We sell survey gear through specialist dealers to small drainage contractors, and they want something to send up sewers and culverts instead of a person. I'd like a floating four-wheeled inspection rover with a pan-and-tilt camera, driven by radio with no tether. Plan on about 80 a year. One person lowers it on a rope, so aim for 370 mm long, 300 wide, 310 high and 4 kg ready to run.

It works outdoors and wet, from -20 to 40 °C. It should do at least 0.7 m/s on the flat, climb 30 degrees, clear 50 mm stones and float when the water gets deep. The camera only has to take splashes. It must turn to face any side within 5 seconds and see from straight down to straight up, record 4K on a card the user can change, and measure distance out to 10 m. Give me 9,000 lumens for short looks, dimmed while driving. The nose should take a 0.3 kg gas detector on the usual action-camera quick-release, rails 21 mm apart. If the radio drops out, it stops.

Use the battery our dealers already stock: 14.8 V, 5 Ah, 142 x 50 x 30 mm, 0.48 kg, with an XT60 plug and a five-way balance plug. It should run two hours at a mean of 37 W, and packs get swapped on site. Dealers do the repairs, so a wheel motor has to come out with hand tools. I want it built for under €2,500, bought parts included. We're a small robotics workshop with two people assembling, and the tooling money covers small parts only, nothing as big as the body.

**Design reasoning**

I start with the wheels, because slope, stones and width all meet there. I expect a little over 4.5 kg, so with the 0.3 kg detector I size for 4.9 kg, or 48 N. A 30 degree slope then pulls back with 24 N. On 156 mm tyres that is 24 x 0.078 = 1.9 N m, or 0.47 N m a wheel if four share it. Turning on the spot is harder. With a friction of 0.8 each tyre scrubs sideways with 9.6 N at 105 mm from the middle, and the drive works at 118 mm, so a wheel needs about 9.6 x 105/118 x 0.078 = 0.67 N m.

**Four motors in a narrow boat**

One motor a side with a chain between the wheels would save two motors, but each would then need 0.94 N m on the slope, and the 37 mm gear motor I can buy runs at 0.6. Steered axles would add linkages and moving seals. So each wheel gets its own motor and the rover steers by skidding. The 3 A limit allows 1.7 N m for turns, and for a climb where the rear pair does all the work. At 100 rpm the tyres give 0.82 m/s.

Two opposed motors fill the hull: each reaches to 4 mm from the centreline. With 72 mm tyres standing about 6 mm off the sides, the rover becomes 308 mm wide. The gearbox's shaft is 7 mm off centre, and I turn it downward. With a central shaft the motor's underside would lie at 59.5 mm, below the 60 mm belly.

Each drive is a cartridge pushed in from outside. An anodised aluminium housing holds the motor, a stainless 420 stub axle, two 6800 bearings 21 mm apart and a lip seal, and seals in the hull with an O-ring. I take a 200 N sideways knock at the tread as the hard case: 200 x 0.078 = 15.6 N m, which over about 90 mm³ at the axle's relief is some 174 MPa, half the yield of even annealed 420. The bearings see 15.6/0.021 = 740 N. Static ratings of a 6800 run from about 0.6 to 0.84 kN by make, so one at the upper end has to be specified, or a larger bearing drawn. The wheel hub sits on the axle's full 10 mm diameter, and a small 7 mm hexagon beyond it only drives.

**A hull without a big tool**

A moulded hull is ruled out by the tooling money. Folded aluminium 1.5 mm thick over about 0.19 m² of skin would weigh 0.77 kg; sintered PA12 2 mm thick weighs 0.38 kg before ribs and bosses. I print it. The print is neither round nor tight enough for O-rings, so the four drive bores, the turret's bore and the hatch seat carry stock and are machined, and paint seals the pores.

The hull opens from below. A lid in the deck would lie under turret and battery, which would have to come off first. The price is a joint under water: a 2 mm cord in a 1.5 mm groove, squeezed by a quarter, under 14 screws. The hatch is an aluminium plate that also carries the control board and cools the radio.

The hull displaces about 4.9 litres. Two foam rings in each tyre add 1.1 litres in all, even if the tyres leak, so there are 6 litres for 4.9 kg.

**A turret that turns once**

With the turret straight on a servo, the cables would need a second sealed way into the hull. Instead it stands on a hollow spindle with a 14 mm bore, in two 6805 bearings under a lip seal, and the loom runs up the middle. A slip ring would need more than a dozen circuits, and nobody asked for endless turning. The cost limit decides it: one turn, with the loom twisting in a slack loop.

A multi-turn servo drives the spindle through 30 and 60 teeth. Turret and pod weigh about 0.6 kg; at 50 mm radius, reaching 90 degrees a second in 0.1 s takes 0.6 x 0.05² x 16 = 0.02 N m, so seal drag matters more. The drive gives 1.2 N m running and 3.6 at its peak.

Tilt is direct. A 0.13 kg pod 10 mm out of balance needs 0.013 N m, and I allow up to 0.1 N m for the O-rings after standing. The micro servo runs at 0.12 and peaks at 0.38 N m. One stainless trunnion takes its spline; the other is hollow for the camera's wires. Yoke and pod are printed PA12 with machined seats.

**Light is mostly heat**

Six panels of four LEDs at 420 lm give 10,080 lm. A panel makes about 2 W of heat dimmed and 6 W full. I estimate 14 K/W to still air, so at 40 °C the dimmed lamp would sit at 40 + 2 x 14 = 68 °C, and full light would head for 124 °C. Aluminium that hot burns hands, so a thermistor turns the lamp down at 55 °C, which bare metal can have for a touch of ten seconds. Full light gets shorter for it. Driving light stays whole up to 55 - 28 = 27 °C, and falls to 15 / 14 = 1.1 W of heat, about half, at 40 °C. Straight after driving in still air, full light has 7 K left at 20 °C and none from 27 °C up, until the lamps have cooled. The nose and stern lamps sit on ears of 1.2 mm aluminium plates that cover the whole slopes; the arm lamps lead their heat into milled aluminium arm covers.

**What eighty a year pays for**

Printing suits the shells, holder and guard, and asks for walls near 2 mm on the shells and openings to reach the machined seats. Axles, housings, hubs and trunnions are turned from bar, then milled or broached; flat plates and gaskets are laser cut. Only the rim and its back, 320 of each a year, earn moulds. They are small round parts in PA6-GF30 with thin walls and draft. Motors, servos, tyres, camera, rangefinder, radio, seals and bearings are bought.

The drives and the pan cartridge are built on the bench and screwed into the hull. The turret is lowered through its seal, and circlip and gears go on from below, with a printed tray to keep cables out of the teeth. Board and belly plate close the hull; holder, wheels and battery come last. Cables are 100 mm longer than their runs, so the belly plate and the drives come out still plugged in. For a motor, the dealer removes wheel and hub, draws the drive out after three screws, frees motor and axle with four more, and parts them at two set screws. The pack slides in behind a catch, and a strap is the second lock.

**Where it lands**

- Length: met, 370 mm; a hull 2 mm longer at each end would make it 374. The lamp plugs stand 2 mm beyond the tyres at each end and are unguarded: they must be set back behind the tyres' line before release, and until then kept off walls.
- Width: missed, 308 mm, set by motors and tyres. Height: met, 294 mm.
- Mass: missed. Wheels 1.34, drives 1.0, hull and fittings 0.9, battery 0.48, turret 0.48, electronics and pan drive 0.25 and pod 0.13 come to about 4.6 kg. On a rope it hangs nose down from the carry strap at the stern; the strap is to be tested. Someone may stand below, so strap, screws and inserts must hold 7 x 48 = 336 N, the margin of textile slings.
- Speed: met, 0.82 m/s. If the 100 rpm is without load, 0.7 m/s still holds up to 3.3 x 0.12/0.82 = 0.48 N m a wheel, more than flat ground asks. Slope: met on torque for short climbs. The front wheels are then lightly loaded, and the rear pair needs up to 0.94 N m a wheel, under the 1.7 limit but over the 0.6 they run at. How long they can climb has to be worked out, with stronger motors if that is too short; grip to be tested. There is no brake: at a stop the controller holds the wheels by their encoders, and without power only gear friction is left, so it may creep.
- Stones: met, 58 mm under the belly screws' heads.
- Floating: met by volume; trim and leaks to be tested. Wet use and -20 to 40 °C: to be tested. The pod is gasketed against splashes only. Explosive sewer gas: not shown. The motors have brushes and nothing here is rated for it, so the buyer must say whether such sewers are ruled out; if not, the electrics need explosion protection.
- View: any side in about 4 s and straight up, met. Straight down: missed; the pod turns that far, but then looks at the turret's own floor. Neither axis has a hard stop, so the servo settings protect the loom.
- 4K on a card: met, under a door with two screws. The camera's 3 W through about 10 K/W keep the pod's aluminium back and heat sink 30 K above the air: over 55 °C from 25 °C up, and 70 °C at 40 °C. That burns hands too, and the lamps' limit doesn't govern it, so the pod needs a hot-surface mark, which the model doesn't show, and must cool with the battery unplugged before the card is changed. Distance: the module is rated for 13 m; through its window, to be tested.
- Light: 10,080 lm by the LEDs' rating, for short looks only, and from 27 °C up not straight after driving. Hot LEDs give less, so both the 9,000 lm and the time are to be tested.
- Detector: rails 21 mm apart, met; 0.3 kg on the mount to be tested.
- Radio: no tether, but the link's reach inside a pipe isn't shown and is to be tested. Radio loss: the controller stops the servos and holds the wheels by their encoders, as shorted motors could creep on a slope; to be tested. If one pair carries it all, that takes 0.94 N m a wheel, over the motors' 0.6, so brakes or stronger motors have to be worked out, and the heat while holding is to be tested. The rover has no stop button; pulling the battery plug isolates it. That ends the hold, as an empty pack does, so on a slope chock the wheels first.
- Battery: the pack fits, with 1.5 mm beside it and 1.2 mm above, and swaps by hand, met. Two hours: missed. 74 Wh / 37 W = 2.0 h, with no reserve, and the 12 V cut-off and cold will take some; how much is to be tested.
- Motor repair with hand tools: met.
- €2,500: not costed; the parts list has to be priced before release. Printed shells, stock motors and servos, only two small moulds and no slip ring serve it.

**Before it's released**

The model that follows can't show the lamp limit and the wheel hold, which are settings in the controller. Their tests and the strap's hold up its release, and so do the lamp plugs' place, the axle bearings' rating, the motors' strength for climbing and holding, and the price. Nor has it a second camera for the view straight down: where that would sit to see past the hull, and how it would be wired, has to be worked out.

For the buyer, as no cheap cure exists: will 308 mm, 4.6 kg and swapping packs within two hours do, and is a second camera to look straight down worth its cost? And are sewers with explosive gas ruled out?

design.py (build123d, millimetres) builds the pieces and their assembly, and ends with product, the parts list, where each made piece names the folder of its shop programs. Its other words: bodies: what moves as one, the first standing still; joins: how the copies of a body hold; joints: a tree, each at 0 in the pose drawn; couples: gears, screws, belts and cables; rolls: how it runs on the floor; cables: drawn only; order: each copy with the way it comes from, and how far; show: about six seconds of the product at work; along: threaded on before the wire is fixed; yearly: how many are made in a year; spec: the ratings, loads, sizes and flows of such a product; drives: what moves each axis; tools: tool points with their payload; tolerances: datums, sizes and fits that matter, by piece. Part 1 of 4:

FILE: design.py
"""Floating four-wheel inspection rover with a pan-and-tilt camera. The nose points to -y; +x is the rover's left."""

import functools
import math
from copy import deepcopy

from build123d import *


# Axes
TYRE_R, WHEELBASE, TRACK = 78, 210, 236
PAN_Y, YOKE_Z, TILT_H = -28, 166.5, 94.5  # pan axis; underside of the turret; tilt axis above that
PAN = -26

# Hull
HULL_W, HULL_END, DECK_Z, BELLY_Z, BELLY_END = 160, 178, 165, 60, 121
NOSE_TOP, NOSE_Z, NOSE_R, CROWN_Y, CHINE, FOREFOOT_R, DECK_EDGE = 155.5, 136, 2, 126, 1.5, 12, 1
BEAM, FLARE_Z = 150, 115  # the sides stand 6 clear of the tyres' lugs, and flare out to the deck from this height
BOW_ANGLE = math.degrees(math.atan2(NOSE_Z - BELLY_Z, HULL_END - BELLY_END))
RAMP_Y, RAMP_Z, RAMP_W, BLOCK_EDGE = 134, 137, 100, 0.8
RAMP_ANGLE = math.degrees(math.atan2(DECK_Z - RAMP_Z, HULL_END - RAMP_Y))
WALL, RIB_T, RIB_H, RIB_YS = 2, 2, 6, (-105, -74, 40, 70, 105)
DECK_PAD_T, DECK_PAD_YS, COAMING_T, COAMING_H = 3.5, (-74, 15), 2.5, 6
CABLE_EYE_X, CABLE_EYE_YS, CABLE_EYE_Z, CABLE_EYE_D = 67.5, (-20, 40), 120, 6
HATCH_W, HATCH_L, HATCH_R, FLANGE_T = 112, 136, 8, 4
CORD, CORD_LAND, GROOVE_W, GROOVE_H = 2, 4, 2.7, 1.5
PLATE_W, PLATE_L, PLATE_T, PLATE_R, PLATE_HOLE = 144, 168, 1.5, 10, 4
BELLY_HOLES = [(s * 67, y) for s in (-1, 1) for y in (-66, -22, 22, 66)] + [(x, s * 79) for s in (-1, 1) for x in (-42, 0, 42)]
INSERT_D, INSERT_L, INSERT_HOLE, BOSS_D, BOSS_L = 4, 6, 7.5, 9, 9.5
M3_CLEAR, M3_WIDE, M4_CLEAR, M3_SINK, TAP_PILOT, TAP_CLEAR, TAP_HEAD = 3.4, 3.8, 4.5, 6.8, 1.7, 2.5, 4.5
PRINT_GAP, BOND_GAP, SPIGOT_PLAY = 0.3, 0.1, 0.2
GASKET_W, GASKET_T, GASKET_BED = 2.2, 1.5, 1  # closed-cell foam, squeezed by a third

# Wheel drive, along its shaft from the motor's face
MOTOR_X, MOTOR_OFF, MOTOR_D, GEARBOX_L, CAN_D, CAN_L, ENCODER_L = 73.5, 7, 37, 26.5, 34.5, 30.8, 12
SHAFT_D, SHAFT_L, SHAFT_FLAT, FLAT_L, MOTOR_BOSS, MOTOR_BOSS_H, MOTOR_PCD = 6, 21, 5.5, 12, 12, 6, 31
SOCKET_D, SOCKET_WALL, CRADLE_X = 41, 3, 58
SPIGOT_D, SPIGOT_L, RING_ROOT, RING_Z = SOCKET_D - SPIGOT_PLAY, HULL_W / 2 - MOTOR_X, SOCKET_D - 3.2, 1.9
HOUSING_D, HOUSING_T, HOUSING_FLAT, HOUSING_PCD = 58, 9, 24, 50
NOSE_D, NOSE_FLATS, NOSE_L, NOSE_WALL, AXLE_WAY = 22, 21, 39.5, 1.2, 11  # the flats pass the motor screws' heads
AXLE_D, AXLE_BORE, AXLE_BEARING_W, SLEEVE_Z, AXLE_SEAT, AXLE_FLOAT = 10, 19, 5, 6.5, 27.5, 0.15  # two 6800 bearings, 21 apart
AXLE_BODY_D, AXLE_RELIEF, AXLE_SEAL_OD, AXLE_SEAL_W, SEAL_LEAD_IN = 12, (0.8, 0.15), 17, 5, 0.25  # the reliefs' width and depth
SPACER_FLANGE, SPACER_RECESS = (21, 1), (21.5, 1.3)  # diameter and depth: the motor shuts the spacer's flange into the housing
HUB_Z, HUB_L, HUB_AF, AXLE_AF, AXLE_TIP_D, AXLE_TAP = 44, 7, 17, 7, 7.8, 10.5  # the 17 mm wheel hexagon of model trucks
HUB_COLLAR_D, HUB_COLLAR_L, HUB_FLOOR = 13, 3.5, 3.5  # the collar carries a V-13A V-ring; the floor is clamped on the axle's shoulder
HUB_TIP_D, HUB_CHAMFER, RIM_SOCKET_R = 19, 2, 1  # the hexagon's corners are turned off and its end chamfered, to clear the radii in the rim's socket
HEX_PLAY, LEAD_IN, PILOT_PLAY = 0.05, 0.4, 0.03
AXLE_END, AXLE_SHOULDER, AXLE_TRACK_D = HUB_Z + HUB_L - 0.3, HUB_Z + HUB_FLOOR, AXLE_D - PILOT_PLAY  # the outer bearing slips over the seal's track
AXLE_BODY_Z, AXLE_FLOOR, AXLE_SEAL_Z = SLEEVE_Z + AXLE_BEARING_W, AXLE_SEAT + AXLE_BEARING_W + AXLE_FLOAT, NOSE_L - NOSE_WALL - AXLE_SEAL_W
SLEEVE_PILOT, SET_SCREW_ZS, SET_SCREW_L = 5.8, (14, 19), 4  # a reamed socket takes the motor's 6 mm shaft, and two M3 set screws bear on its flat
SLEEVE_DEPTH, SLEEVE_DRILL_DEPTH, AXLE_DRILL_DEPTH = SHAFT_L - SLEEVE_Z + 1, SHAFT_L - SLEEVE_Z + 2.5, AXLE_TAP + 2.5

# Wheel, about its middle plane
TYRE_W, BEAD_R, BEAD_U, SIDEWALL_R, SHOULDER_R, CROWN_DROP, TYRE_WALL = 68, 37.5, 22, 49.5, 12, 3.2, 2.3
LUG_H, LUG_PITCHES, LUG_STAGGER, LUG_FOOT_R, CENTRE_RIB = 2.8, 24, 4, 57, 3.6
LUGS = [[(17, -7), (20, -8.5), (27, -2), (40, 1), (40, 7), (25, 6.5), (18, 1)],  # across and along the tread
        [(3.5, -5), (6.5, -8), (10, -3), (13, -5), (15, -1), (11, 3), (8, 0.5), (7.5, 5), (3.5, 4)]]
RIM_WALL, DISH_R, DISH_U, DISH_T, RIM_FACE_U, HUB_R, WEB_T, BACK_R, BACK_WALL = 1.3, 27.5, 7.5, 2, 24.3, 12, 3, 53.5, 1.5
FOAM_D, FOAM_BORE, FOAM_T, FOAM_RINGS = 144, 2 * BEAD_R + 0.2, 12, 2
HUB_U, SLEEVE_U = MOTOR_X + HUB_Z - TRACK / 2, -11

# Pan drive, upward from the underside of its housing
PAN_BASE_Z, PAN_BOSS_Z, PAN_BOSS_D, PAN_HOLE = 135, 155, 67, 46
PAN_BODY_D, PAN_FLANGE_D, PAN_FLANGE_T, PAN_FLANGE_PCD, PAN_PLATE_PCD, PAN_HOUSING_H = 50, 65, 3, 57, 43.5, 35.5
SPINDLE_D, PAN_BORE, PAN_BEARING_W, PAN_SPAN, PAN_SHOULDER_D = 25, 37, 7, 12, 33
JOURNAL_D = SPINDLE_D - 0.02  # slides through both bearings by hand, with 0.003 to 0.027 of play
PAN_SEAL_D, PAN_SEAL_OD, PAN_SEAL_W, PAN_RING_Z = 28, 40, 7, 23
PAN_STACK, PAN_SEAL_Z = 2 * PAN_BEARING_W + PAN_SPAN, PAN_HOUSING_H - PAN_SEAL_W - 0.2
SPINDLE_END, SPINDLE_BORE, SPINDLE_GROOVE, SPINDLE_FLANGE_D, SPINDLE_FLANGE_Z, SPINDLE_TOP = -17, 14, 23.9, 44, 36, 41.5
SPINDLE_PCD, SPINDLE_PILOT_D, SPINDLE_PILOT_H, SPINDLE_GROOVE_W, GEAR_PCD, GEAR_BORE = 35, 20, 2.5, 1.3, 19.5, 13
MODULE, GEAR_TEETH, PINION_TEETH, BACKLASH = 1, 60, 30, 0.12
GEAR_W, GEAR_WEB, GEAR_HUB_D, GEAR_H, PINION_W, PINION_Z = 6, 5, 32, 11, 7.5, -22.7
GEAR_CENTRES, PAN_RATIO = MODULE * (GEAR_TEETH + PINION_TEETH) / 2, GEAR_TEETH / PINION_TEETH
SERVO_PLATE_T, SERVO_PLATE_HOLE, SERVO_NECK, SERVO_BRIDGE, SERVO_FRAME, SERVO_PLAY = 3, 34.5, 30, (56, 8), (64, 29), 0.2
SERVO_NOTCH_W, SERVO_NOTCH_L = 5, 4  # the servo's lead goes through the plate beside its case
DOWEL_D, DOWEL_L, DOWEL_IN, DOWEL_HOLE = 2, 6, 3.5, 5  # dowels and the servo's window hold the gears' centres within 0.2
DOWEL_WALL, DOWEL_SLOT, DOWEL_TAPER = 0.4, 0.24, 0.45  # ISO 8752 spring dowels as fitted, 2.3 to 2.4 across when free
DOWEL_SEATS = (DOWEL_D + PILOT_PLAY, DOWEL_D + 0.2)  # in the servo plate: the dowel near the gears locates it, the far one only clocks it
GUARD_T, GUARD_GAP, GUARD_POST_X, GUARD_POST_Y, GUARD_POST_D, GUARD_EYE, GUARD_LIP_R = 1.2, 1.5, 24, 28, 8.4, 12, 1.5
# Servos: case, ears, heights about the ears' underside, collar, the gear cover beside it, and spline
PAN_SERVO = dict(length=40.4, width=20, axis=10.1, up=10, down=26.7, ears=54.5, pitch=49.5, across=10, hole=4.4, collar=13, collar_h=1.6, cover=10, cover_x=-8, spline=5.9, teeth=25, spline_h=3.8, screw=3)
TILT_SERVO = dict(length=22.8, width=12.2, axis=6.1, up=6.8, down=15.9, ears=32.3, pitch=27.8, across=0, hole=2.3, collar=11.6, collar_h=4, cover=5.6, cover_x=-6.6, spline=4.8, teeth=21, spline_h=3, screw=2)
EAR_T, SPLINE_DEPTH, SPLINE_PLAY = 2.5, 0.25, 0.02

# Turret, from its underside
YOKE_R, ARM_R, APRON_Y, APRON_H, APRON_LIP, APRON_BLEND, YOKE_EDGE, GAP_EDGE = 75.5, 33, 69, 42, 2, 12, 5, 4
GAP_ROWS = [(-52, 42, 21, 40), (-40, 39.5, 32, 37.5), (-28, 37, 43, 34), (-15, 35.3, 51.5, 31),  # y, half width, floor, corner radius
            (0, 35, 54.5, 30), (15, 35.3, 52.5, 31), (26, 36.5, 47.5, 33), (36, 38.5, 40, 36)]
HOLLOW_R, HOLLOW_LEAN, HOLLOW_H = 120, 2, 8  # the shallow hollow down the apron
YOKE_WALL, APRON_WALL, ARM_ROOM_X, TURRET_VENT_Z = 2, 3, 66.5, 25
COVER_X, COVER_R, COVER_Z, COVER_SEAT, COVER_OPENING = 69, 27, 3, 70.2, 18.5
OPENING_Z, COVER_POCKETS, COVER_POCKET_R = 14, ((37, 3.2), (22, 4.6)), 5.5  # width and depth of each step
COVER_RIB_R, COVER_RIB_W, COVER_RIB_ARC = 15.2, 6, 120  # reaches in to the lamp's heat sink, on either arm
COVER_HOLE_R = 23.3
COVER_HOLES = ([(0, 7)] + [(s * COVER_HOLE_R, z) for s in (-1, 1) for z in (7, 42, 65.5, 89)]
               + [(COVER_HOLE_R * math.sin(math.radians(a)), TILT_H + COVER_HOLE_R * math.cos(math.radians(a))) for a in (-50, 0, 50)])
FOOT_T, FOOT_R, FOOT_W, FOOT_FRONT, FOOT_BACK, LEDGE_T, HAT_R = 3, 72, 128, 60, 30.5, 2, 24.5
FOOT_HOLES = [(s * x, y) for s in (-1, 1) for x, y in ((58, 22), (58, -24), (22, -50), (30, 24))]
FLOOR_OPENING = (104, -43, 16)  # width, front and back
HAT_Z = PAN_BASE_Z + SPINDLE_TOP - YOKE_Z
DRIVE_FACE, IDLE_FACE, TILT_SEAT = 30.3, 35.8, 4.6  # the arms' faces beside the pod; bearing seat behind each
TRUNNION_D, TILT_BORE, TILT_BEARING_W, TRUNNION_HEAD, TRUNNION_HEAD_T, WIRE_BORE, TILT_RING_OD = 10, 19, 5, 12.5, 1.5, 5, 12.65
TILT_JOURNAL_D, TILT_PRESS_D = TRUNNION_D - PILOT_PLAY, TRUNNION_D + 0.01  # a 6800 bearing slips over the O-rings' track, and is pressed only onto its seat under the head
# The trunnions' O-rings are squeezed 11 % and run in silicone grease: the pair drags 0.03 N m, and 0.1 N m at most after standing
DRIVE_TIP, DRIVE_FLOOR, DRIVE_LOCK, DRIVE_LOCK_SEAT, DRIVE_LOCK_HOLE, IDLE_TIP, WIRE_MOUTH = 20, 19.2, 24, 6.5, 2.2, 17.5, 0.6
IDLE_LOCK, LOCK_LEAN, LOCK_FLAT, LOCK_FLAT_L, LOCK_SCREW_L = 29, 20, 4.5, 6, 8  # a set screw meets the hollow trunnion's flat wherever that comes to lie
LOCK_SEAT, TRUNNION_SEAT_D, TRUNNION_WAY_D = LOCK_FLAT + LOCK_SCREW_L, TRUNNION_D, TRUNNION_D + 0.1
SPLINE_PILOT, SPLINE_PILOT_DEPTH, SPLINE_ROOM = 4.3, 6, 0.5
DRIVE_END, IDLE_END = (face + TILT_SEAT + TILT_BEARING_W + TRUNNION_HEAD_T for face in (DRIVE_FACE, IDLE_FACE))
TILT_SEAT_D, TILT_LIP = TILT_BORE + 0.04, 1.5  # bored after printing, with room for retaining compound; wall before the O-ring
BRACKET_T, BRACKET_SCREW_Y, BRACKET_SCREW_HOLE, BRACKET_POST, BRACKET_TAP = 2, 14.5, 3, (4.6, 7, 1.5), 5
BRACKET_CORNERS = [((17, 0), 10), ((0, -19), 3.5), ((-26, 0), 4), ((0, 19), 3.5)]  # and their radii
BRACKET_SPIGOT_D, BRACKET_SPIGOT_L, BRACKET_RELIEF, BRACKET_HOLE = TILT_SEAT_D - PILOT_PLAY, 1.9, 15, 12.2  # centres it in the bearing's own seat
BRACKET_NOTCH_W, BRACKET_NOTCH_X = TILT_SERVO["cover"] + 0.8, -9  # room for the servo's gear cover: its width, and the centre of its round end
BRACKET_X = DRIVE_FACE + TILT_SEAT + TILT_BEARING_W + BRACKET_SPIGOT_L + 0.1
TILT_SERVO_X = DRIVE_END + 0.3 + TILT_SERVO["collar_h"] + TILT_SERVO["up"]
BRACKET_H = TILT_SERVO_X - EAR_T - BRACKET_X
SERVO_PLUG, SERVO_PLUG_AT = (8, 3, 26), (56, ARM_R - YOKE_WALL - 1.5, 44)  # lets the tilt servo be changed behind its cover

# Camera pod, about the tilt axis
POD_R, POD_LEFT, POD_RIGHT, COLLAR_END, POD_WALL, POD_END_WALL = 22.5, -21.5, 29.5, -34.5, 2, 2.5
FACE_Y, FACE_W, FACE_BOTTOM, LENS_Z, LENS_D, RANGE_Z, RANGE_WINDOW, WINDOW_T = 25.5, 22, 19.5, 5, 14, -11.5, (10.5, 5.5), 1
KEEL, KEEL_X, NECK, NECK_Z, SINK, SINK_X = (24, 18, 25.5), 4, (29, 15), 26, (32, 18, 1.5), 4.5
SINK_R, FACE_BLEND = 2, 1.5
STEM, STEM_R, STEM_X = (16, 9), 2, 1
BACK_Y, POST_XS, POST_Z, COLLAR_SCREW_Y, PILOT_DEPTH = 9, (-15, 23), 13, 1.5, 7.2
BACK_T, BACK_GROOVES, BACK_GROOVE_W, BACK_PLAY, BACK_FLANGE_T, BACK_PAD = 2, 7, 5, 0.2, 3, (20, 20, 2.5)
POD_WINDOW, POD_WINDOW_X, POD_RING_OD = (28, 32), 3, 13  # the way in for the camera; the gland round the hollow trunnion
POD_SPIGOT_D, POD_SPIGOT_L, COLLAR_RECESS, COLLAR_SCREW_HOLE, DRAIN_D = 17, 3, 3.2, 2.8, 2  # centres the collar on the body, and holds that gland
DOOR_X, DOOR_W, DOOR_T, DOOR_ARC = 26, 6.5, 1.6, (-17, 86)  # degrees below the line of sight
DOOR_SCREW_LEANS, NAIL_RECESS = (0, 76), (6, 17, 3)  # the lower screw, and the recess under the door
CARD_SOCKET, CARD_FLOOR, CARD_LEAN, DOOR_INSERT_D, DOOR_INSERT_L = (2, 12, 11.4), 6.5, 38, 3, 4  # a Molex 104031 push-pull socket, 1.42 x 11.95 x 11.4, on its stiffened lead
MEMORY_CARD, CARD_STOP = (0.8, 11, 15), 0.4  # micro SD, which stands 4 out of that socket
CARD_SLOT = (CARD_SOCKET[0] + 2 * PRINT_GAP, CARD_SOCKET[1] + 2 * PRINT_GAP)
LENS_HOLE, LENS_RING_OD, LENS_RING_Y, LENS_RING_W = LENS_D + 0.1, 16.4, 23, 2  # machined, so that the ring is squeezed 15 to 25 %
CAMERA, CAMERA_FRONT, CAMERA_EAR_X, CAMERA_EAR_Y, CAMERA_EAR_W, RANGEFINDER, PAD_T = (21, 16, 21), -9, 13.5, -4, 5, (14, 7, 8), 1

# Lamps
LAMP_L, LAMP_W, LAMP_T, SPREADER_W, SPREADER_T, LED, LED_H, LED_PITCH, LED_X, LAMP_PLUG_X = 27, 16.5, 0.8, 18, 1.2, 5, 0.8, 7.2, 6.4, -8.6
LAMP_R, SENSOR_X, PLUG_POTTING = 1.5, -1.9, (-15.4, -0.2, 13.2)  # the board's corners; the thermistor; the potting's two ends and its width
LAMP_PLUG, LAMP_WIRE_Z = (7.6, 11.9, 5), 2.6
LED_SPOTS = [(LED_X + i * LED_PITCH / 2, j * LED_PITCH / 2) for i, j in ((-1, 1), (1, 1), (1, -1), (-1, -1))]
# A lamp makes 2 W of heat at its mean light and 6 W at full. By bow plate or arm cover it meets still air through about 14 K/W, so that it holds
# its mean up to 27 C and half of it at 40 C. Full light is for short looks, ended by the thermistors at 55 C; afloat, the nose lamps hold it longer.
BOW_PLATE_L, LAMP_STEM, LAMP_STEM_R, LAMP_STEM_X = 87.5, (14, 11, 19), 1, 4
LAMP_PAD, LAMP_PAD_GAP = (12, 5.5, 1.5), 1.1  # between stem and cover
NOSE_LAMP_X, NOSE_LAMP_Z, NOSE_WIRE_Y, NOSE_WIRE_Z, WIRE_HOLE = 61, 146, 169, 149, 3
ARM_LAMP_X, ARM_LAMP_UP, ARM_LAMP_R, ARM_LAMP_SHIFT, ARM_WIRE_Z = 50, 42, 31.5, -1.5, 96.5
LAMP_SEAT_T = 3  # under an arm lamp
COVER_RIB_X = ARM_LAMP_X + LAMP_STEM[1] / 2 + LAMP_PAD_GAP
LAMP_BUNDLE, POTTING_L, WIRE_BOSS_D, WIRE_BOSS_L = 2.1, 10, 7, 4
LOOM = {"right lamp": (-2.5, -3.2, LAMP_BUNDLE), "left lamp": (2.5, -3.2, LAMP_BUNDLE), "camera": (-2.2, 2.4, 3.8), "tilt": (2.8, 2.6, 3.2),
        "rangefinder": (0, -1, 1.5)}  # x, y and width in the spindle

# On the deck
BATTERY, BATTERY_Y = (142, 50, 30), 82.5
HOLDER_XS, HOLDER_WALL, HOLDER_LIP, HOLDER_LIP_T = (-72, 58), 2.2, 4, 1.6
HOLDER_PLAY, HOLDER_FLARE, RUNNER, CATCH = (1.5, 1.2), 1.2, (9, 1.4), 4  # room beside and above the pack, which slides in freely
PACK_STRAP, PACK_R, BRIDGE_T, BRIDGE_R = (20, 1.5), 3, 1.8, 0.8  # a strap round its middle then binds it to a bridge in the holder's floor
GRIP_PAD, GRIP_GAP = (20, 14, 6), 4.2  # pushes a pack of 140 to 144 against the catch, and out when that is opened
BALANCE_PLUG, PARK_X, PARK_XS, PARK_WALL = (14.8, 7.75, 5.7), 63, (54, 72), 1.2  # five-way JST XH (XHP-5), parked in a blind pocket behind the pack
BARB_L, BARB_W, BARB_H, BARB_SLIT = 2.2, 6, 0.65, 1  # slopes both ways, so that the plug goes in and comes out by hand
RUNNER_YS = (BATTERY_Y - 12, BATTERY_Y + 12)  # runners carry the pack over the screws' heads
HOLDER_HOLES = [(x, y) for x in (-54, 42) for y in RUNNER_YS]
BATTERY_X, BATTERY_Z = HOLDER_XS[0] + HOLDER_WALL + GRIP_GAP, DECK_Z + HOLDER_WALL + RUNNER[1]
HOLDER_H = HOLDER_WALL + RUNNER[1] + BATTERY[2] + HOLDER_PLAY[1] + HOLDER_LIP_T
PARK = (PARK_X, BATTERY[1] / 2 + 1 + PARK_WALL, HOLDER_H - PARK_WALL - PRINT_GAP - BALANCE_PLUG[2])  # in the holder, the plug's lower front edge
ANTENNA_X, ANTENNA_Y, ANTENNA_H, SMA_D, SMA_PITCH = 70, 47.5, 103, 6.35, 0.706  # SMA thread, 1/4-36
XT60_AT, XT60, STATUS_AT, STATUS, VENT_AT, VENT_D = (68, 25), (8, 15.5), (56, -110), (12, 5, 5), (0, 123), 6
XT60_WELL, XT60_GRIP = (6, 13.5), 0.04  # the plug is a tight push fit in its socket
XT60_FLANGE, XT60_HOLE_Y = (12, 31, 2.5), 11.5  # flush in the deck, which takes the push of plugging in
STRAP_Y, STRAP_X, STRAP_W, STRAP_T, STRAP_H = 126, 72.5, 16, 1.5, 33
MOUNT_Y, MOUNT, MOUNT_HOLE_Y, MOUNT_EDGE, RAIL_L, RAIL_GAP, RAIL_H = 156, (33, 46, 3.5), 16.5, 0.8, 27, 21, 6  # rails of the action-camera quick-release buckle

# Electronics on the belly plate
BOARD, BOARD_Y, STANDOFF_H, STANDOFF_D, STANDOFF_HOLE, STANDOFF_THREAD = (104, 80, 1.6), -24, 10, 4.2, 4.22, 4
BOARD_HOLES = [(i * 47.5, j * 35.5) for i in (-1, 1) for j in (-1, 1)]
RADIO, RADIO_Y, RADIO_EAR_X = (70, 42, 14), 43, 40
STANDOFFS = [(x, y + BOARD_Y) for x, y in BOARD_HOLES] + [(s * RADIO_EAR_X, RADIO_Y) for s in (-1, 1)]
SOCKETS = {"battery": (34, 33), "pan": (-35, 35), "tilt": (-23, 35), "radio": (-10, 35), "camera": (3, 35), "status": (14.5, 35), "rangefinder": (-27, 1),
           "motor FR": (-46.5, -4), "motor RR": (-46.5, 18), "motor FL": (46.5, -4), "motor RL": (46.5, 18),
           "lamp FR": (-35, -35), "lamp RR": (-21, -35), "lamp AR": (-7, -35), "lamp AL": (7, -35), "lamp RL": (21, -35), "lamp FL": (35, -35)}

UP, DOWN = (Align.CENTER, Align.CENTER, Align.MIN), (Align.CENTER, Align.CENTER, Align.MAX)
SIDES, CUT = (-1, 1), Mode.SUBTRACT


def circle_of(d, angles, centre=(0, 0)):
    return [(centre[0] + d / 2 * math.cos(math.radians(a)), centre[1] + d / 2 * math.sin(math.radians(a))) for a in angles]


MOTOR_HOLES = circle_of(MOTOR_PCD, (30, 150, 210, 330), (0, MOTOR_OFF))
HOUSING_HOLES = circle_of(HOUSING_PCD, (0, 90, 180), (0, MOTOR_OFF))
PAN_FLANGE_HOLES, PAN_PLATE_HOLES = circle_of(PAN_FLANGE_PCD, (45, 135, 225, 315)), circle_of(PAN_PLATE_PCD, (0, 90, 180, 270))
SPINDLE_HOLES, GEAR_HOLES = circle_of(SPINDLE_PCD, (45, 135, 225, 315)), circle_of(GEAR_PCD, (0, 120, 240))
DOWELS, GUARD_POSTS = circle_of(PAN_PLATE_PCD, (45, 225)), [(s * GUARD_POST_X, GUARD_POST_Y) for s in SIDES]

# Places
CORNERS = {"front right": (-1, -1), "rear right": (-1, 1), "front left": (1, -1), "rear left": (1, 1)}
DRIVES = [Plane((s * MOTOR_X, e * WHEELBASE / 2, TYRE_R), (0, s, 0), (s, 0, 0)).location for s, e in CORNERS.values()]
WHEELS = [drive * Pos(0, 0, TRACK / 2 - MOTOR_X) for drive in DRIVES]
TREADS = [Pos(s * TRACK / 2, e * WHEELBASE / 2, TYRE_R) * Rot(0, 90, 0) for s, e in CORNERS.values()]
PAN_BASE = Pos(0, PAN_Y, PAN_BASE_Z)
SPINDLE = PAN_BASE * Rot(0, 0, PAN)
PINION_TURN = 270 + 180 / PINION_TEETH - PAN_RATIO * (PAN - 90)
PINION = PAN_BASE * Pos(0, GEAR_CENTRES, PINION_Z) * Rot(0, 0, PINION_TURN)
PAN_SERVO_AT = PAN_BASE * Pos(0, GEAR_CENTRES, -SERVO_PLATE_T) * Rot(180, 0, 0)
TURRET = Pos(0, PAN_Y, YOKE_Z) * Rot(0, 0, PAN)
POD = TURRET * Pos(0, 0, TILT_H)
TILT_SERVO_PLACE = Plane((TILT_SERVO_X, 0, TILT_H), (0, 0, 1), (-1, 0, 0)).location
SET_SCREWS = [Pos(0, SHAFT_FLAT - SHAFT_D / 2 + SET_SCREW_L, z) * Rot(-90, 0, 0) for z in SET_SCREW_ZS]
DRIVE_SIDE, IDLE_SIDE = Plane((0, 0, 0), (0, 0, 1), (1, 0, 0)).location, Plane((0, 0, 0), (0, 0, 1), (-1, 0, 0)).location
BRACKET_SCREWS = [Pos(BRACKET_X + BRACKET_T, s * BRACKET_SCREW_Y, TILT_H) * Rot(0, 90, 0) for s in SIDES]
IDLE_LOCK_WAY = Rot(LOCK_LEAN, 0, 0)
COLLAR_LOCK, DRIVE_LOCK_WAY = IDLE_LOCK_WAY * Pos(-IDLE_LOCK, 0, LOCK_SEAT), Pos(DRIVE_LOCK, DRIVE_LOCK_SEAT, 0) * Rot(-90, 0, 0)
RAMP = Pos(0, -RAMP_Y, DECK_Z) * Rot(RAMP_ANGLE, 0, 0) * Pos(0, -(MOUNT_Y - RAMP_Y) / math.cos(math.radians(RAMP_ANGLE)), 0)
NOSE_LAMPS = [Plane((s * NOSE_LAMP_X, e * HULL_END, NOSE_LAMP_Z), (s, 0, 0), (0, e, 0)).location for s, e in CORNERS.values()]
ARM_PADS = [Pos(s * ARM_LAMP_X, 0, TILT_H) * Rot(90 - ARM_LAMP_UP, 0, 0) * Pos(0, ARM_LAMP_SHIFT, ARM_LAMP_R) * Rot(0, 0, 90) for s in SIDES]
LAMPS = NOSE_LAMPS + [TURRET * pad for pad in ARM_PADS]
FLIP = Rot(180, 0, 0)
BOW_PLATES = [Rot(0, 0, turn) * Pos(0, HULL_END, NOSE_Z) * Rot(BOW_ANGLE, 0, 0) * Pos(0, -NOSE_R * math.tan(math.radians(45 - BOW_ANGLE / 2)), -SPREADER_T) for turn in (180, 0)]
LAMP_PADS = [TURRET * pad * Pos(LAMP_STEM_X, -s * LAMP_STEM[1] / 2, LAMP_PAD[1] / 2 - LAMP_STEM[2]) * Rot(90 * s, 0, 0) for s, pad in zip(SIDES, ARM_PADS)]
TURRET_VENT = Pos(0, ARM_R, TURRET_VENT_Z) * Rot(-90, 0, 0)
HOUSING_INSERTS = [drive * Pos(x, y, SPIGOT_L) for drive in DRIVES for x, y in HOUSING_HOLES]
XT60_SCREWS = [Pos(XT60_AT[0], XT60_AT[1] + s * XT60_HOLE_Y, DECK_Z) for s in SIDES]
HULL_INSERTS = ([Pos(x, y, BELLY_Z + PLATE_T) * FLIP for x, y in BELLY_HOLES]
                + HOUSING_INSERTS
                + [Pos(x, y + PAN_Y, PAN_BOSS_Z) * FLIP for x, y in PAN_FLANGE_HOLES]
                + [Pos(x, y, DECK_Z) for x, y in HOLDER_HOLES + [(s * STRAP_X, STRAP_Y) for s in SIDES]]
                + [RAMP * Pos(0, s * MOUNT_HOLE_Y, 0) for s in SIDES]
                + [screw * Pos(0, 0, -XT60_FLANGE[2]) for screw in XT60_SCREWS])
FOOT_INSERTS = [Pos(x, y, FOOT_T) * FLIP for x, y in FOOT_HOLES]
COVERS = [Rot(0, 0, 180), Location()]
COVER_SCREWS = [Pos(COVER_SEAT, y, z) * Rot(0, 90, 0) for y, z in COVER_HOLES]
POD_SCREWS = {"back": [Pos(x, BACK_Y + BACK_T, s * POST_Z) * Rot(-90, 0, 0) for x in POST_XS for s in SIDES],
              "collar": [Pos(POD_LEFT - 2, COLLAR_SCREW_Y, s * POST_Z) * Rot(0, -90, 0) for s in SIDES],
              "camera": [Pos(s * CAMERA_EAR_X, CAMERA_EAR_Y + 1.6, LENS_Z + 1) * Rot(-90, 0, 0) for s in SIDES]}
DOOR_WAYS = [Pos(DOOR_X, 0, 0) * Rot(90 + lean, 0, 0) for lean in DOOR_SCREW_LEANS]
DOOR_SCREWS, DOOR_INSERTS = ([way * Pos(0, 0, POD_R + up) for way in DOOR_WAYS] for up in (DOOR_T - 0.4, -0.1))
CARD, RECESS = (Pos(DOOR_X, 0, 0) * Rot(90 + CARD_LEAN, 0, 0) * Pos(0, 0, r) for r in (CARD_FLOOR, POD_R - NAIL_RECESS[2]))
LENS_RING = Pos(0, -LENS_RING_Y, LENS_Z) * Rot(90, 0, 0)
NOSE_WIRES = [Pos(s * RAMP_W / 2, e * NOSE_WIRE_Y, NOSE_WIRE_Z) * Rot(0, 90 * s, 0) for s, e in CORNERS.values()]
ARM_WIRES = [Pos(s * ARM_LAMP_X, -ARM_R, ARM_WIRE_Z) * Rot(-90, 0, 0) for s in SIDES]


def half_section(points):
    """A closed outline of (radius, height) points, ready to revolve about z."""
    with BuildSketch(Plane.XZ) as outline:
        Polygon(*points, align=None)
    return outline.sketch


def ear_holes(servo):
    middle = servo["axis"] - servo["length"] / 2
    return sorted({(middle + i * servo["pitch"] / 2, j * servo["across"] / 2) for i in SIDES for j in SIDES})


def spline_outline(servo, play=0.0):
    tip, count = servo["spline"] / 2 + play, 2 * servo["teeth"]
    return [circle_of(2 * (tip - SPLINE_DEPTH * (k % 2)), [360 * k / count])[0] for k in range(count)]


# ---------------------------------------------------------------- hull

def hull_body(inset):
    """The hull's skin, or with an inset the room inside it."""
    with BuildPart() as body:
        with BuildSketch(Plane.YZ) as side:
            with BuildLine():
                Polyline((0, BELLY_Z), (BELLY_END, BELLY_Z), (HULL_END, NOSE_Z), (HULL_END, NOSE_TOP))
                deck = Line((0, DECK_Z), (CROWN_Y, DECK_Z))
                TangentArc(deck @ 1, (HULL_END, NOSE_TOP), tangent=deck % 1)
                mirror(about=Plane.YZ)
            make_face()
            fillet(side.vertices().group_by(Axis.Y)[0], FOREFOOT_R)
            if inset:
                offset(amount=-inset, kind=Kind.INTERSECTION)
            else:
                fillet(side.vertices().filter_by(lambda v: abs(v.Y - NOSE_Z) < 0.01), NOSE_R)
        extrude(amount=HULL_W, both=True)
        with BuildSketch(Plane.XZ):
            with BuildLine():
                wall = Line((BEAM / 2 - inset, 0), (BEAM / 2 - inset, FLARE_Z))
                flare = TangentArc(wall @ 1, (HULL_W / 2 - inset, DECK_Z), tangent=wall % 1)
                Polyline(flare @ 1, flare @ 1 + (0, WALL), (0, DECK_Z + WALL))
                Line((0, 0), wall @ 0)
                mirror(about=Plane.YZ)
            make_face()
        extrude(amount=2 * HULL_END, both=True, mode=Mode.INTERSECT)
        if not inset:
            sheer = [edge for edge in body.edges() if abs(edge.center().X) > BEAM / 2 and edge.center().Z > NOSE_TOP]
            chamfer(sheer, DECK_EDGE)
            with BuildSketch(Plane.XZ):
                with Locations(*[(s * BEAM / 2, BELLY_Z) for s in SIDES]):
                    RegularPolygon(CHINE, 4)
            extrude(amount=HULL_END, both=True, mode=CUT)
        drop = inset / math.cos(math.radians(RAMP_ANGLE))
        with BuildSketch(Plane.YZ):  # ramps between the lamp blocks; the stern repeats the bow
            Polygon((RAMP_Y, DECK_Z - drop), (HULL_END, RAMP_Z - drop), (HULL_END, DECK_Z), (2 * RAMP_Y - HULL_END, 2 * DECK_Z - RAMP_Z - drop), align=None)
            mirror(about=Plane.YZ)
        extrude(amount=RAMP_W / 2 + inset, both=True, mode=CUT)
        if not inset:  # the lamp blocks' inner and front edges
            inner = body.edges().filter_by(GeomType.CIRCLE).filter_by(lambda edge: abs(abs(edge.center().X) - RAMP_W / 2) < 0.01 and edge.center().Z > NOSE_TOP)
            fillet(inner + body.edges().filter_by(Axis.X).filter_by(lambda edge: abs(edge.center().Z - NOSE_TOP) < 0.01), BLOCK_EDGE)
    return body.part


def cord_path(grow):
    with BuildSketch() as loop:
        RectangleRounded(HATCH_W + 2 * (CORD_LAND + grow), HATCH_L + 2 * (CORD_LAND + grow), HATCH_R + CORD_LAND + grow)
    return loop.sketch


def make_hull(stock=0):
    """With stock it is the hull as printed: heavy in the five seal bores and on the hatch seat, and without the seal's groove."""
    seat = BELLY_Z + PLATE_T
    with BuildPart() as room:
        add(hull_body(WALL))
        with Locations((0, 0, seat + FLANGE_T)):  # hatch flange
            Box(HULL_W, PLATE_L + 2 * WALL, 2 * FLANGE_T, align=DOWN, mode=CUT)
        with BuildSketch(*[Plane.XZ.offset(-y) for y in RIB_YS]):  # frames under the deck and down the sides
            with Locations((0, DECK_Z)):
                Rectangle(HULL_W, DECK_Z - BELLY_Z, align=(Align.CENTER, Align.MAX))
            with Locations((0, DECK_Z - WALL - RIB_H)):
                RectangleRounded(BEAM - 2 * (WALL + RIB_H / 2), 2 * DECK_Z, 15, align=(Align.CENTER, Align.MAX), mode=CUT)
        extrude(amount=RIB_T / 2, both=True, mode=CUT)
        with BuildSketch(Plane.XY.offset(seat + FLANGE_T)):  # coaming, which keeps the flange flat between the screws
            RectangleRounded(HATCH_W + 2 * COAMING_T, HATCH_L + 2 * COAMING_T, HATCH_R + COAMING_T)
        extrude(amount=COAMING_H, mode=CUT)
        with Locations((0, DECK_PAD_YS[0], DECK_Z)):  # the deck is thicker under the turret
            Box(HULL_W, DECK_PAD_YS[1] - DECK_PAD_YS[0], DECK_PAD_T, align=(Align.CENTER, Align.MIN, Align.MAX), mode=CUT)
        with BuildSketch(*[Plane.XZ.offset(-y) for y in CABLE_EYE_YS]):  # open eyes keep the long cables off the pan gears
            with Locations((CABLE_EYE_X, CABLE_EYE_Z)):
                Circle(CABLE_EYE_D / 2 + RIB_T)
                Rectangle(HULL_W / 2 - CABLE_EYE_X, CABLE_EYE_D + 2 * RIB_T, align=(Align.MIN, Align.CENTER))
                Circle(CABLE_EYE_D / 2, mode=CUT)
                Rectangle(1.8, CABLE_EYE_D, align=(Align.CENTER, Align.MIN), mode=CUT)
            mirror(about=Plane.YZ)
        extrude(amount=RIB_T, both=True, mode=CUT)
        with Locations((0, PAN_Y, PAN_BOSS_Z)):
            Cylinder(PAN_BOSS_D / 2, DECK_Z - PAN_BOSS_Z, align=UP, mode=CUT)
        with Locations((*XT60_AT, DECK_Z)):
            Box(*[size + 2 * WALL for size in XT60_FLANGE[:2]], XT60_FLANGE[2] + WALL, align=DOWN, mode=CUT)
        with Locations(*HULL_INSERTS):
            Cylinder(BOSS_D / 2, BOSS_L, align=DOWN, mode=CUT)
        with Locations(*NOSE_WIRES):
            Cylinder(WIRE_BOSS_D / 2, WIRE_BOSS_L, align=UP, mode=CUT)
    with BuildPart() as hull:
        add(hull_body(0))
        add(room.part, mode=CUT)
        with Locations(*HOUSING_INSERTS):
            Cylinder(BOSS_D / 2, BOSS_L, align=DOWN)
        with Locations(*[drive * Pos(0, MOTOR_OFF, SPIGOT_L) for drive in DRIVES]):  # motor cradles and sockets
            Cylinder(SOCKET_D / 2 + SOCKET_WALL, BOSS_L, align=DOWN)
            Cylinder(MOTOR_D / 2 + SOCKET_WALL, HULL_W / 2 - CRADLE_X, align=DOWN)
            Cylinder(SOCKET_D / 2 - stock, SPIGOT_L + 0.5, align=DOWN, mode=CUT)
            Cylinder(MOTOR_D / 2 + PRINT_GAP, HULL_W / 2 - CRADLE_X, align=DOWN, mode=CUT)
            Cone(SOCKET_D / 2, SOCKET_D / 2 + 0.6, 1, align=DOWN, mode=CUT)
        with Locations((0, PAN_Y, PAN_BOSS_Z)):
            Cylinder(PAN_HOLE / 2 - stock, DECK_Z - PAN_BOSS_Z, align=UP, mode=CUT)
            Cone(PAN_HOLE / 2 + 0.6, PAN_HOLE / 2, 1, align=UP, mode=CUT)
        with BuildSketch(Plane.XY.offset(BELLY_Z)):  # the hull opens from below
            RectangleRounded(PLATE_W + 2 * PRINT_GAP, PLATE_L + 2 * PRINT_GAP, PLATE_R + PRINT_GAP)
        extrude(amount=PLATE_T - stock, mode=CUT)
        with BuildSketch(Plane.XY.offset(BELLY_Z)):
            RectangleRounded(HATCH_W, HATCH_L, HATCH_R)
        extrude(amount=PLATE_T + FLANGE_T + COAMING_H, mode=CUT)
        if not stock:
            with BuildSketch(Plane.XY.offset(seat)):
                add(cord_path(GROOVE_W / 2))
                add(cord_path(-GROOVE_W / 2), mode=CUT)
            extrude(amount=GROOVE_H, mode=CUT)
        with Locations(*[insert * Pos(0, 0, stock) for insert in HULL_INSERTS]):
            Cylinder(INSERT_D / 2, INSERT_HOLE + stock, align=DOWN, mode=CUT)
        with Locations((*XT60_AT, DECK_Z)):
            Box(*[size + 2 * PRINT_GAP for size in XT60_FLANGE[:2]], XT60_FLANGE[2], align=DOWN, mode=CUT)
            Box(*[size + 2 * BOND_GAP for size in XT60], 2 * BOSS_L, align=DOWN, mode=CUT)
        with BuildSketch(Plane.XY.offset(DECK_Z)):
            with Locations(*[(s * ANTENNA_X, ANTENNA_Y) for s in SIDES]):
                Circle(3.3)
            with Locations(VENT_AT):
                Circle(VENT_D / 2 + BOND_GAP)
            with Locations(STATUS_AT):
                Circle(2 + BOND_GAP)
        extrude(amount=-WALL, mode=CUT)
        with Locations(*NOSE_WIRES):  # for the lamp wires
            Cylinder(WIRE_HOLE / 2, 2 * WIRE_BOSS_L, mode=CUT)
    return hull.part


BOW_PLATE_W, BOW_BEND = 2 * NOSE_LAMP_X + LAMP_L, 90 - BOW_ANGLE


def make_bow_plate():
    """Lies on the whole slope of bow or stern; its two ears carry the lamps, and lead their heat out to air and water."""
    with BuildPart() as plate:
        with BuildSketch(Plane.YZ):
            with BuildLine():
                slope = Line((-BOW_PLATE_L, SPREADER_T / 2), (0, SPREADER_T / 2))
                bend = JernArc(slope @ 1, slope % 1, NOSE_R + SPREADER_T / 2, BOW_BEND)
                PolarLine(bend @ 1, SPREADER_W, BOW_BEND)
            trace(line_width=SPREADER_T)
        extrude(amount=BOW_PLATE_W / 2, both=True)
        Box(BOW_PLATE_W - 2 * LAMP_L, 2 * SPREADER_W, 2 * SPREADER_W, align=(Align.CENTER, Align.MIN, Align.MIN), mode=CUT)
    return plate.part


def make_belly_plate():
    with BuildPart() as plate:
        with BuildSketch():
            RectangleRounded(PLATE_W, PLATE_L, PLATE_R)
            with Locations(*BELLY_HOLES):
                Circle(PLATE_HOLE / 2, mode=CUT)
            with Locations(*STANDOFFS):
                Circle(STANDOFF_HOLE / 2, mode=CUT)
        extrude(amount=PLATE_T)
    return plate.part


def make_belly_seal():
    with BuildPart() as seal:
        with BuildSketch(Plane.XZ):
            with Locations((HATCH_W / 2 + CORD_LAND, 0)):
                Circle(CORD / 2)
        sweep(path=cord_path(0).wire())
    return seal.part


def make_battery_holder():
    (x0, x1), (length, wide, high) = HOLDER_XS, BATTERY
    front, back, top = -wide / 2 - HOLDER_PLAY[0], wide / 2, HOLDER_H - HOLDER_LIP_T
    tip, tongue_z, tongue_h, gap, bed = BATTERY_X + length, 15, 20, PACK_STRAP[0] + 2, HOLDER_WALL + RUNNER[1]
    pocket = (BALANCE_PLUG[0] + 2 * PRINT_GAP, BALANCE_PLUG[1] + BARB_L, BALANCE_PLUG[2] + PRINT_GAP)
    with BuildPart() as holder:
        with BuildSketch():
            with Locations((x0, front - HOLDER_WALL)):
                RectangleRounded(x1 - x0, back - front + 2 * HOLDER_WALL, 1.5, align=Align.MIN)
        extrude(amount=HOLDER_H)
        with Locations((x0 + HOLDER_WALL, front, HOLDER_WALL)):
            Box(length, back - front, top - HOLDER_WALL, align=Align.MIN, mode=CUT)
        with BuildSketch(Plane.XY.offset(top)):
            with Locations((x0 + HOLDER_WALL, (front + back) / 2)):
                RectangleRounded(length, back - front - 2 * HOLDER_LIP, 3, align=(Align.MIN, Align.CENTER))
        extrude(amount=HOLDER_LIP_T, mode=CUT)
        with Locations(*[(x0, y - BATTERY_Y, HOLDER_WALL) for y in RUNNER_YS]):
            Box(x1 - x0, *RUNNER, align=(Align.MIN, Align.CENTER, Align.MIN))
        with BuildSketch(Plane.YZ.offset(x1)):  # the mouth flares at 30 degrees
            with Locations(((front + back) / 2, top + HOLDER_FLARE)):
                Rectangle(back - front + 2 * HOLDER_FLARE, high + HOLDER_PLAY[1] + 2 * HOLDER_FLARE, align=(Align.CENTER, Align.MAX))
        extrude(amount=-HOLDER_FLARE / math.tan(math.radians(30)), taper=30, mode=CUT)
        with BuildSketch(Plane.XY.offset(tongue_z - tongue_h / 2)):  # catch behind the pack's end, within the deck's edge
            Polygon((tip, back), (tip, back - CATCH), (tip + 0.3, back - CATCH), (HULL_W / 2, back), (HULL_W / 2, back + HOLDER_WALL), (x1 - 4, back + HOLDER_WALL), (x1 - 4, back), align=None)
        extrude(amount=tongue_h)
        with Locations(*[(x1, back, tongue_z + s * (tongue_h + 1) / 2) for s in SIDES]):
            Box(17, HOLDER_WALL, 1, align=(Align.MAX, Align.MIN, Align.CENTER), mode=CUT)
        Box(gap, 2 * wide, HOLDER_H, align=UP, mode=CUT)  # the strap's way, and the bridge under which it passes
        with BuildSketch(Plane.YZ):
            with Locations((0, bed - BRIDGE_T / 2)):
                RectangleRounded(wide, BRIDGE_T, BRIDGE_R)
        extrude(amount=gap / 2 + 6, both=True)
        with Locations((PARK_XS[0], PARK[1] - PARK_WALL, PARK[2] - PARK_WALL)):  # pocket for the balance plug
            Box(PARK_XS[1] - PARK_XS[0], pocket[1] + PARK_WALL, pocket[2] + 2 * PARK_WALL, align=Align.MIN)
        with Locations(PARK):
            Box(*pocket, align=(Align.CENTER, Align.MIN, Align.MIN), mode=CUT)
        with BuildSketch(Plane.YZ.offset(PARK_X)):  # the barb behind the plug, on a tongue of the pocket's floor
            with Locations((PARK[1] + pocket[1], PARK[2])):
                Polygon((0, 0), (-BARB_L / 2, BARB_H), (-BARB_L, 0), align=None)
        extrude(amount=BARB_W / 2, both=True)
        with Locations(*[(PARK_X + s * (BARB_W + BARB_SLIT) / 2, PARK[1], PARK[2]) for s in SIDES]):
            Box(BARB_SLIT, pocket[1], PARK_WALL, align=(Align.CENTER, Align.MIN, Align.MAX), mode=CUT)
        with Locations(*[(x, y - BATTERY_Y, HOLDER_WALL) for x, y in HOLDER_HOLES]):
            CounterSinkHole(M3_CLEAR / 2, M3_SINK / 2, HOLDER_WALL, 90)
            Cylinder(M3_SINK / 2, RUNNER[1], align=UP, mode=CUT)
    return holder.part


def make_battery_strap():
    """Its rubber face grips the pack, which so stays in when the catch is brushed open."""
    (wide, thick), (_, across, high) = PACK_STRAP, BATTERY
    with BuildPart() as strap:
        for grow, mode in ((thick, Mode.ADD), (0, CUT)):
            with BuildSketch(Plane.YZ) as loop:
                with Locations((0, (high - BRIDGE_T) / 2)):
                    Rectangle(across + 2 * grow, high + BRIDGE_T + 2 * grow)
                fillet(loop.vertices().group_by(Axis.Y)[-1], PACK_R + grow)
                fillet(loop.vertices().group_by(Axis.Y)[0], BRIDGE_R + grow)
            extrude(amount=wide / 2, both=True, mode=mode)
        with Locations((0, 0, high + thick)):  # the lap
            Box(wide, across - 4 * PACK_R, thick, align=UP)
    return strap.part


def make_grip_pad():
    with BuildPart() as pad:
        with BuildSketch():
            RectangleRounded(*GRIP_PAD[:2], 2)
        extrude(amount=GRIP_PAD[2])
    return pad.part


def make_accessory_mount():
    wide, long, base = MOUNT
    with BuildPart() as mount:
        with BuildSketch() as outline:
            Ellipse(wide / 2, 0.9 * long)
            Rectangle(2 * wide, long, mode=Mode.INTERSECT)
            fillet(outline.vertices().filter_by(lambda v: abs(v.Y) > 1), 9)
        extrude(amount=base)
        fillet(mount.edges().group_by(Axis.Z)[-1], MOUNT_EDGE)
        with BuildSketch(Plane.XY.offset(base)):
            Ellipse(wide / 2 - 1.2, 0.75 * long)
            Rectangle(2 * wide, RAIL_L, mode=Mode.INTERSECT)
            Rectangle(RAIL_GAP - 3.5, long, mode=CUT)
        extrude(amount=RAIL_H)
        with Locations((0, 0, base)):
            Box(RAIL_GAP, long, RAIL_H - 2, align=UP, mode=CUT)
        with BuildSketch(Plane.XY.offset(base)):
            SlotOverall(RAIL_L - 3, 3, rotation=90)
        extrude(amount=1.5)
        Hole(2.5)
        with Locations(*[(0, s * MOUNT_HOLE_Y, base) for s in SIDES]):
            CounterSinkHole(M3_CLEAR / 2, M3_SINK / 2, base, 90)
    return mount.part


# ---------------------------------------------------------------- wheel drives

HOUSING_BACK = [(SPIGOT_D / 2 - 0.5, 0), (SPIGOT_D / 2, 0.8), (SPIGOT_D / 2, SPIGOT_L), (HOUSING_D / 2, SPIGOT_L), (HOUSING_D / 2, HOUSING_T)]

def axle_shape(stock=0):
    """From the motor's end to the tip; with stock on the seats and the track, as it is turned."""
    seat, track, root, body, relief = AXLE_D / 2 + stock, AXLE_TRACK_D / 2 + stock, AXLE_D / 2 - AXLE_RELIEF[1], AXLE_BODY_D / 2, AXLE_RELIEF[0]
    return [(AXLE_D / 2 - 0.3, SLEEVE_Z), (seat, SLEEVE_Z + 0.3 + stock), (seat, AXLE_BODY_Z - relief), (root, AXLE_BODY_Z - relief), (root, AXLE_BODY_Z), (body, AXLE_BODY_Z),
            (body, AXLE_SEAT), (root, AXLE_SEAT), (root, AXLE_SEAT + relief), (seat, AXLE_SEAT + relief), (seat, AXLE_FLOOR), (track, AXLE_SEAL_Z),
            (track, AXLE_SHOULDER - 3 * (SEAL_LEAD_IN + stock)), (AXLE_TRACK_D / 2 - SEAL_LEAD_IN, AXLE_SHOULDER), (AXLE_TIP_D / 2, AXLE_SHOULDER),
            (AXLE_TIP_D / 2, AXLE_END - 0.6), (AXLE_TIP_D / 2 - 0.6, AXLE_END)]


HOUSING_BORES = [(AXLE_BORE, SPACER_RECESS[1], AXLE_FLOOR, LEAD_IN), (AXLE_SEAL_OD, AXLE_FLOOR, NOSE_L - NOSE_WALL, SEAL_LEAD_IN)]  # diameter, mouth, floor and lead-in


def drilled(d, depth):
    """A blind hole down from z = 0, with the point of a 140 degree drill."""
    return revolve(half_section([(0, 0), (d / 2, 0), (d / 2, -depth), (0, -depth - d / 2 * math.tan(math.radians(20)))]), Axis.Z, mode=Mode.PRIVATE)


def make_axle_housing():
    with BuildPart() as disc:
        revolve(half_section([(0, 0), *HOUSING_BACK, (0, HOUSING_T)]), Axis.Z)
        revolve(half_section([(RING_ROOT / 2, RING_Z), (SPIGOT_D, RING_Z), (SPIGOT_D, RING_Z + GROOVE_W), (RING_ROOT / 2, RING_Z + GROOVE_W)]), Axis.Z, mode=CUT)
        with Locations((0, -HOUSING_FLAT, 0)):
            Box(HOUSING_D, HOUSING_D, 2 * HOUSING_T, align=(Align.CENTER, Align.MAX, Align.MIN), mode=CUT)
    with BuildPart() as housing:
        with Locations((0, MOTOR_OFF, 0)):
            add(disc.part)
        with BuildSketch():
            Circle(NOSE_D / 2)
            Rectangle(NOSE_FLATS, NOSE_D + 1, mode=Mode.INTERSECT)
        extrude(amount=NOSE_L)
        Hole(AXLE_WAY / 2)
        Cylinder(SPACER_RECESS[0] / 2, SPACER_RECESS[1], align=UP, mode=CUT)
        for bore, mouth, floor, lead in HOUSING_BORES:  # seal and axle go in from behind, and the motor's face shuts them in
            Cylinder(bore / 2, floor, align=UP, mode=CUT)
            with Locations((0, 0, mouth)):
                Cone(bore / 2 + lead, bore / 2, lead, align=UP, mode=CUT)
        with Locations(*[(x, y, 0) for x, y in MOTOR_HOLES]):
            Hole(M3_CLEAR / 2)
        with Locations(*[(x, y, 0) for x, y in HOUSING_HOLES]):
            Hole(M3_WIDE / 2)
    return housing.part


def make_stub_axle():
    with BuildPart() as axle:
        revolve(half_section([(0, SLEEVE_Z), *axle_shape(), (0, AXLE_END)]), Axis.Z)
        with BuildSketch(Plane.XY.offset(AXLE_SHOULDER)):
            Circle(AXLE_D)
            RegularPolygon((AXLE_AF - HEX_PLAY) / 2, 6, major_radius=False, mode=CUT)
        extrude(amount=HUB_L, mode=CUT)
        with Locations(Pos(0, 0, SLEEVE_Z) * FLIP):
            add(drilled(SLEEVE_PILOT, SLEEVE_DRILL_DEPTH), mode=CUT)
            Cylinder(SHAFT_D / 2, SLEEVE_DEPTH, align=DOWN, mode=CUT)
            Cone(SHAFT_D / 2, SHAFT_D / 2 + LEAD_IN, LEAD_IN, align=DOWN, mode=CUT)
        with Locations(*SET_SCREWS):
            Cylinder(1.5, SET_SCREW_L + 1, align=DOWN, mode=CUT)
        with Locations((0, 0, AXLE_END)):
            add(drilled(3.3, AXLE_DRILL_DEPTH), mode=CUT)
            Cylinder(2, AXLE_TAP, align=DOWN, mode=CUT)
    return axle.part


def tube(bore, outside, length):
    with BuildPart() as ring:
        Cylinder(outside / 2, length, align=UP)
        Hole(bore / 2)
    return ring.part


AXLE_SPACER, PAN_SPACER = (MOTOR_BOSS + PILOT_PLAY, AXLE_BORE - PILOT_PLAY, SLEEVE_Z), (34, PAN_BORE - 0.1, PAN_SPAN)  # bore, outside, length
SPACER_RELIEF = (16.5, 1)  # keeps it off the bearing's inner ring and shield


def make_axle_spacer():
    """Centres the motor on its boss, and backs the inner bearing's outer ring."""
    with BuildPart() as spacer:
        add(tube(*AXLE_SPACER))
        add(tube(AXLE_SPACER[0], *SPACER_FLANGE))
        with Locations((0, 0, SLEEVE_Z)):
            Cylinder(SPACER_RELIEF[0] / 2, SPACER_RELIEF[1], align=DOWN, mode=CUT)
    return spacer.part


HUB_OUTLINE = [(HUB_TIP_D / 2 - HUB_CHAMFER, HUB_L), (HUB_TIP_D / 2, HUB_L - HUB_CHAMFER), (HUB_TIP_D / 2, 0)]


def make_wheel_hub():
    """Its round bore carries the wheel on the axle's full section; the small hexagon only drives."""
    with BuildPart() as hub:
        with BuildSketch():
            RegularPolygon(HUB_AF / 2, 6, major_radius=False)
            RegularPolygon(AXLE_AF / 2, 6, major_radius=False, mode=CUT)
        extrude(amount=HUB_L)
        revolve(half_section([(0, 0), (0, HUB_L), *HUB_OUTLINE]), Axis.Z, mode=Mode.INTERSECT)
        Cylinder(HUB_COLLAR_D / 2, HUB_COLLAR_L, align=DOWN)
        with Locations((0, 0, -HUB_COLLAR_L)):
            Cylinder(AXLE_D / 2, HUB_COLLAR_L + HUB_FLOOR, align=UP, mode=CUT)
            Cone(AXLE_D / 2 + LEAD_IN, AXLE_D / 2, LEAD_IN, align=UP, mode=CUT)
    return hub.part


def tyre_section(grow, bead=BEAD_U):
    side, shoulder = TYRE_W / 2 + 0.75 * grow, TYRE_R - LUG_H - CROWN_DROP + grow
    half = [(BEAD_R + 0.05, bead), (SIDEWALL_R, side), (shoulder, side), (TYRE_R - LUG_H + grow, CENTRE_RIB / 2)]
    with BuildSketch() as section:
        Polygon(*[(r, -u) for r, u in half], *half[::-1], align=None)
        fillet(section.vertices().filter_by(lambda v: abs(v.X - shoulder) < 0.01), SHOULDER_R + grow)
        fillet(section.vertices().filter_by(lambda v: abs(v.X - SIDEWALL_R) < 0.01), SHOULDER_R + grow)
    return Plane.XZ * section.sketch


def make_tyre():
    with BuildPart() as layer:
        revolve(tyre_section(LUG_H), Axis.Z)
        revolve(tyre_section(-1), Axis.Z, mode=CUT)
        Cylinder(LUG_FOOT_R, 2 * TYRE_W, mode=CUT)
    with BuildPart() as pitch:
        for s in SIDES:
            with BuildSketch(Plane.YZ.offset(SIDEWALL_R)):
                for lug in LUGS:
                    Polygon(*[(t + s * LUG_STAGGER, s * u) for u, t in lug][::-s], align=None)
            extrude(amount=TYRE_R)
        add(layer.part.rotate(Axis.Z, 180), mode=Mode.INTERSECT)
    with BuildPart() as tyre:
        revolve(tyre_section(0), Axis.Z)
        add(tube(2 * (TYRE_R - LUG_H - 1), 2 * TYRE_R, CENTRE_RIB).moved(Pos(0, 0, -CENTRE_RIB / 2)))
        revolve(tyre_section(-TYRE_WALL, BEAD_U - 4), Axis.Z, mode=CUT)
        add([deepcopy(lug).rotate(Axis.Z, 360 * (k + 0.5) / LUG_PITCHES) for k in range(LUG_PITCHES) for lug in pitch.solids()])
    return tyre.part


def make_tyre_foam():
    """One of two closed-cell rings that carry the tread and keep a leaking tyre afloat."""
    with BuildPart() as foam:
        Cylinder(FOAM_D / 2, FOAM_T, align=UP)
        Hole(FOAM_BORE / 2)
    return foam.part


DRAFT = math.tan(math.radians(0.6))
BARREL_DRAFT = 2 * BEAD_U * DRAFT
RIM_GATE, BACK_GATE = (BEAD_R + 1, RIM_FACE_U - 0.7), (BACK_R + 0.05, -(TYRE_W + BACK_WALL) / 2)  # on each piece's outermost edge, where its mould parts
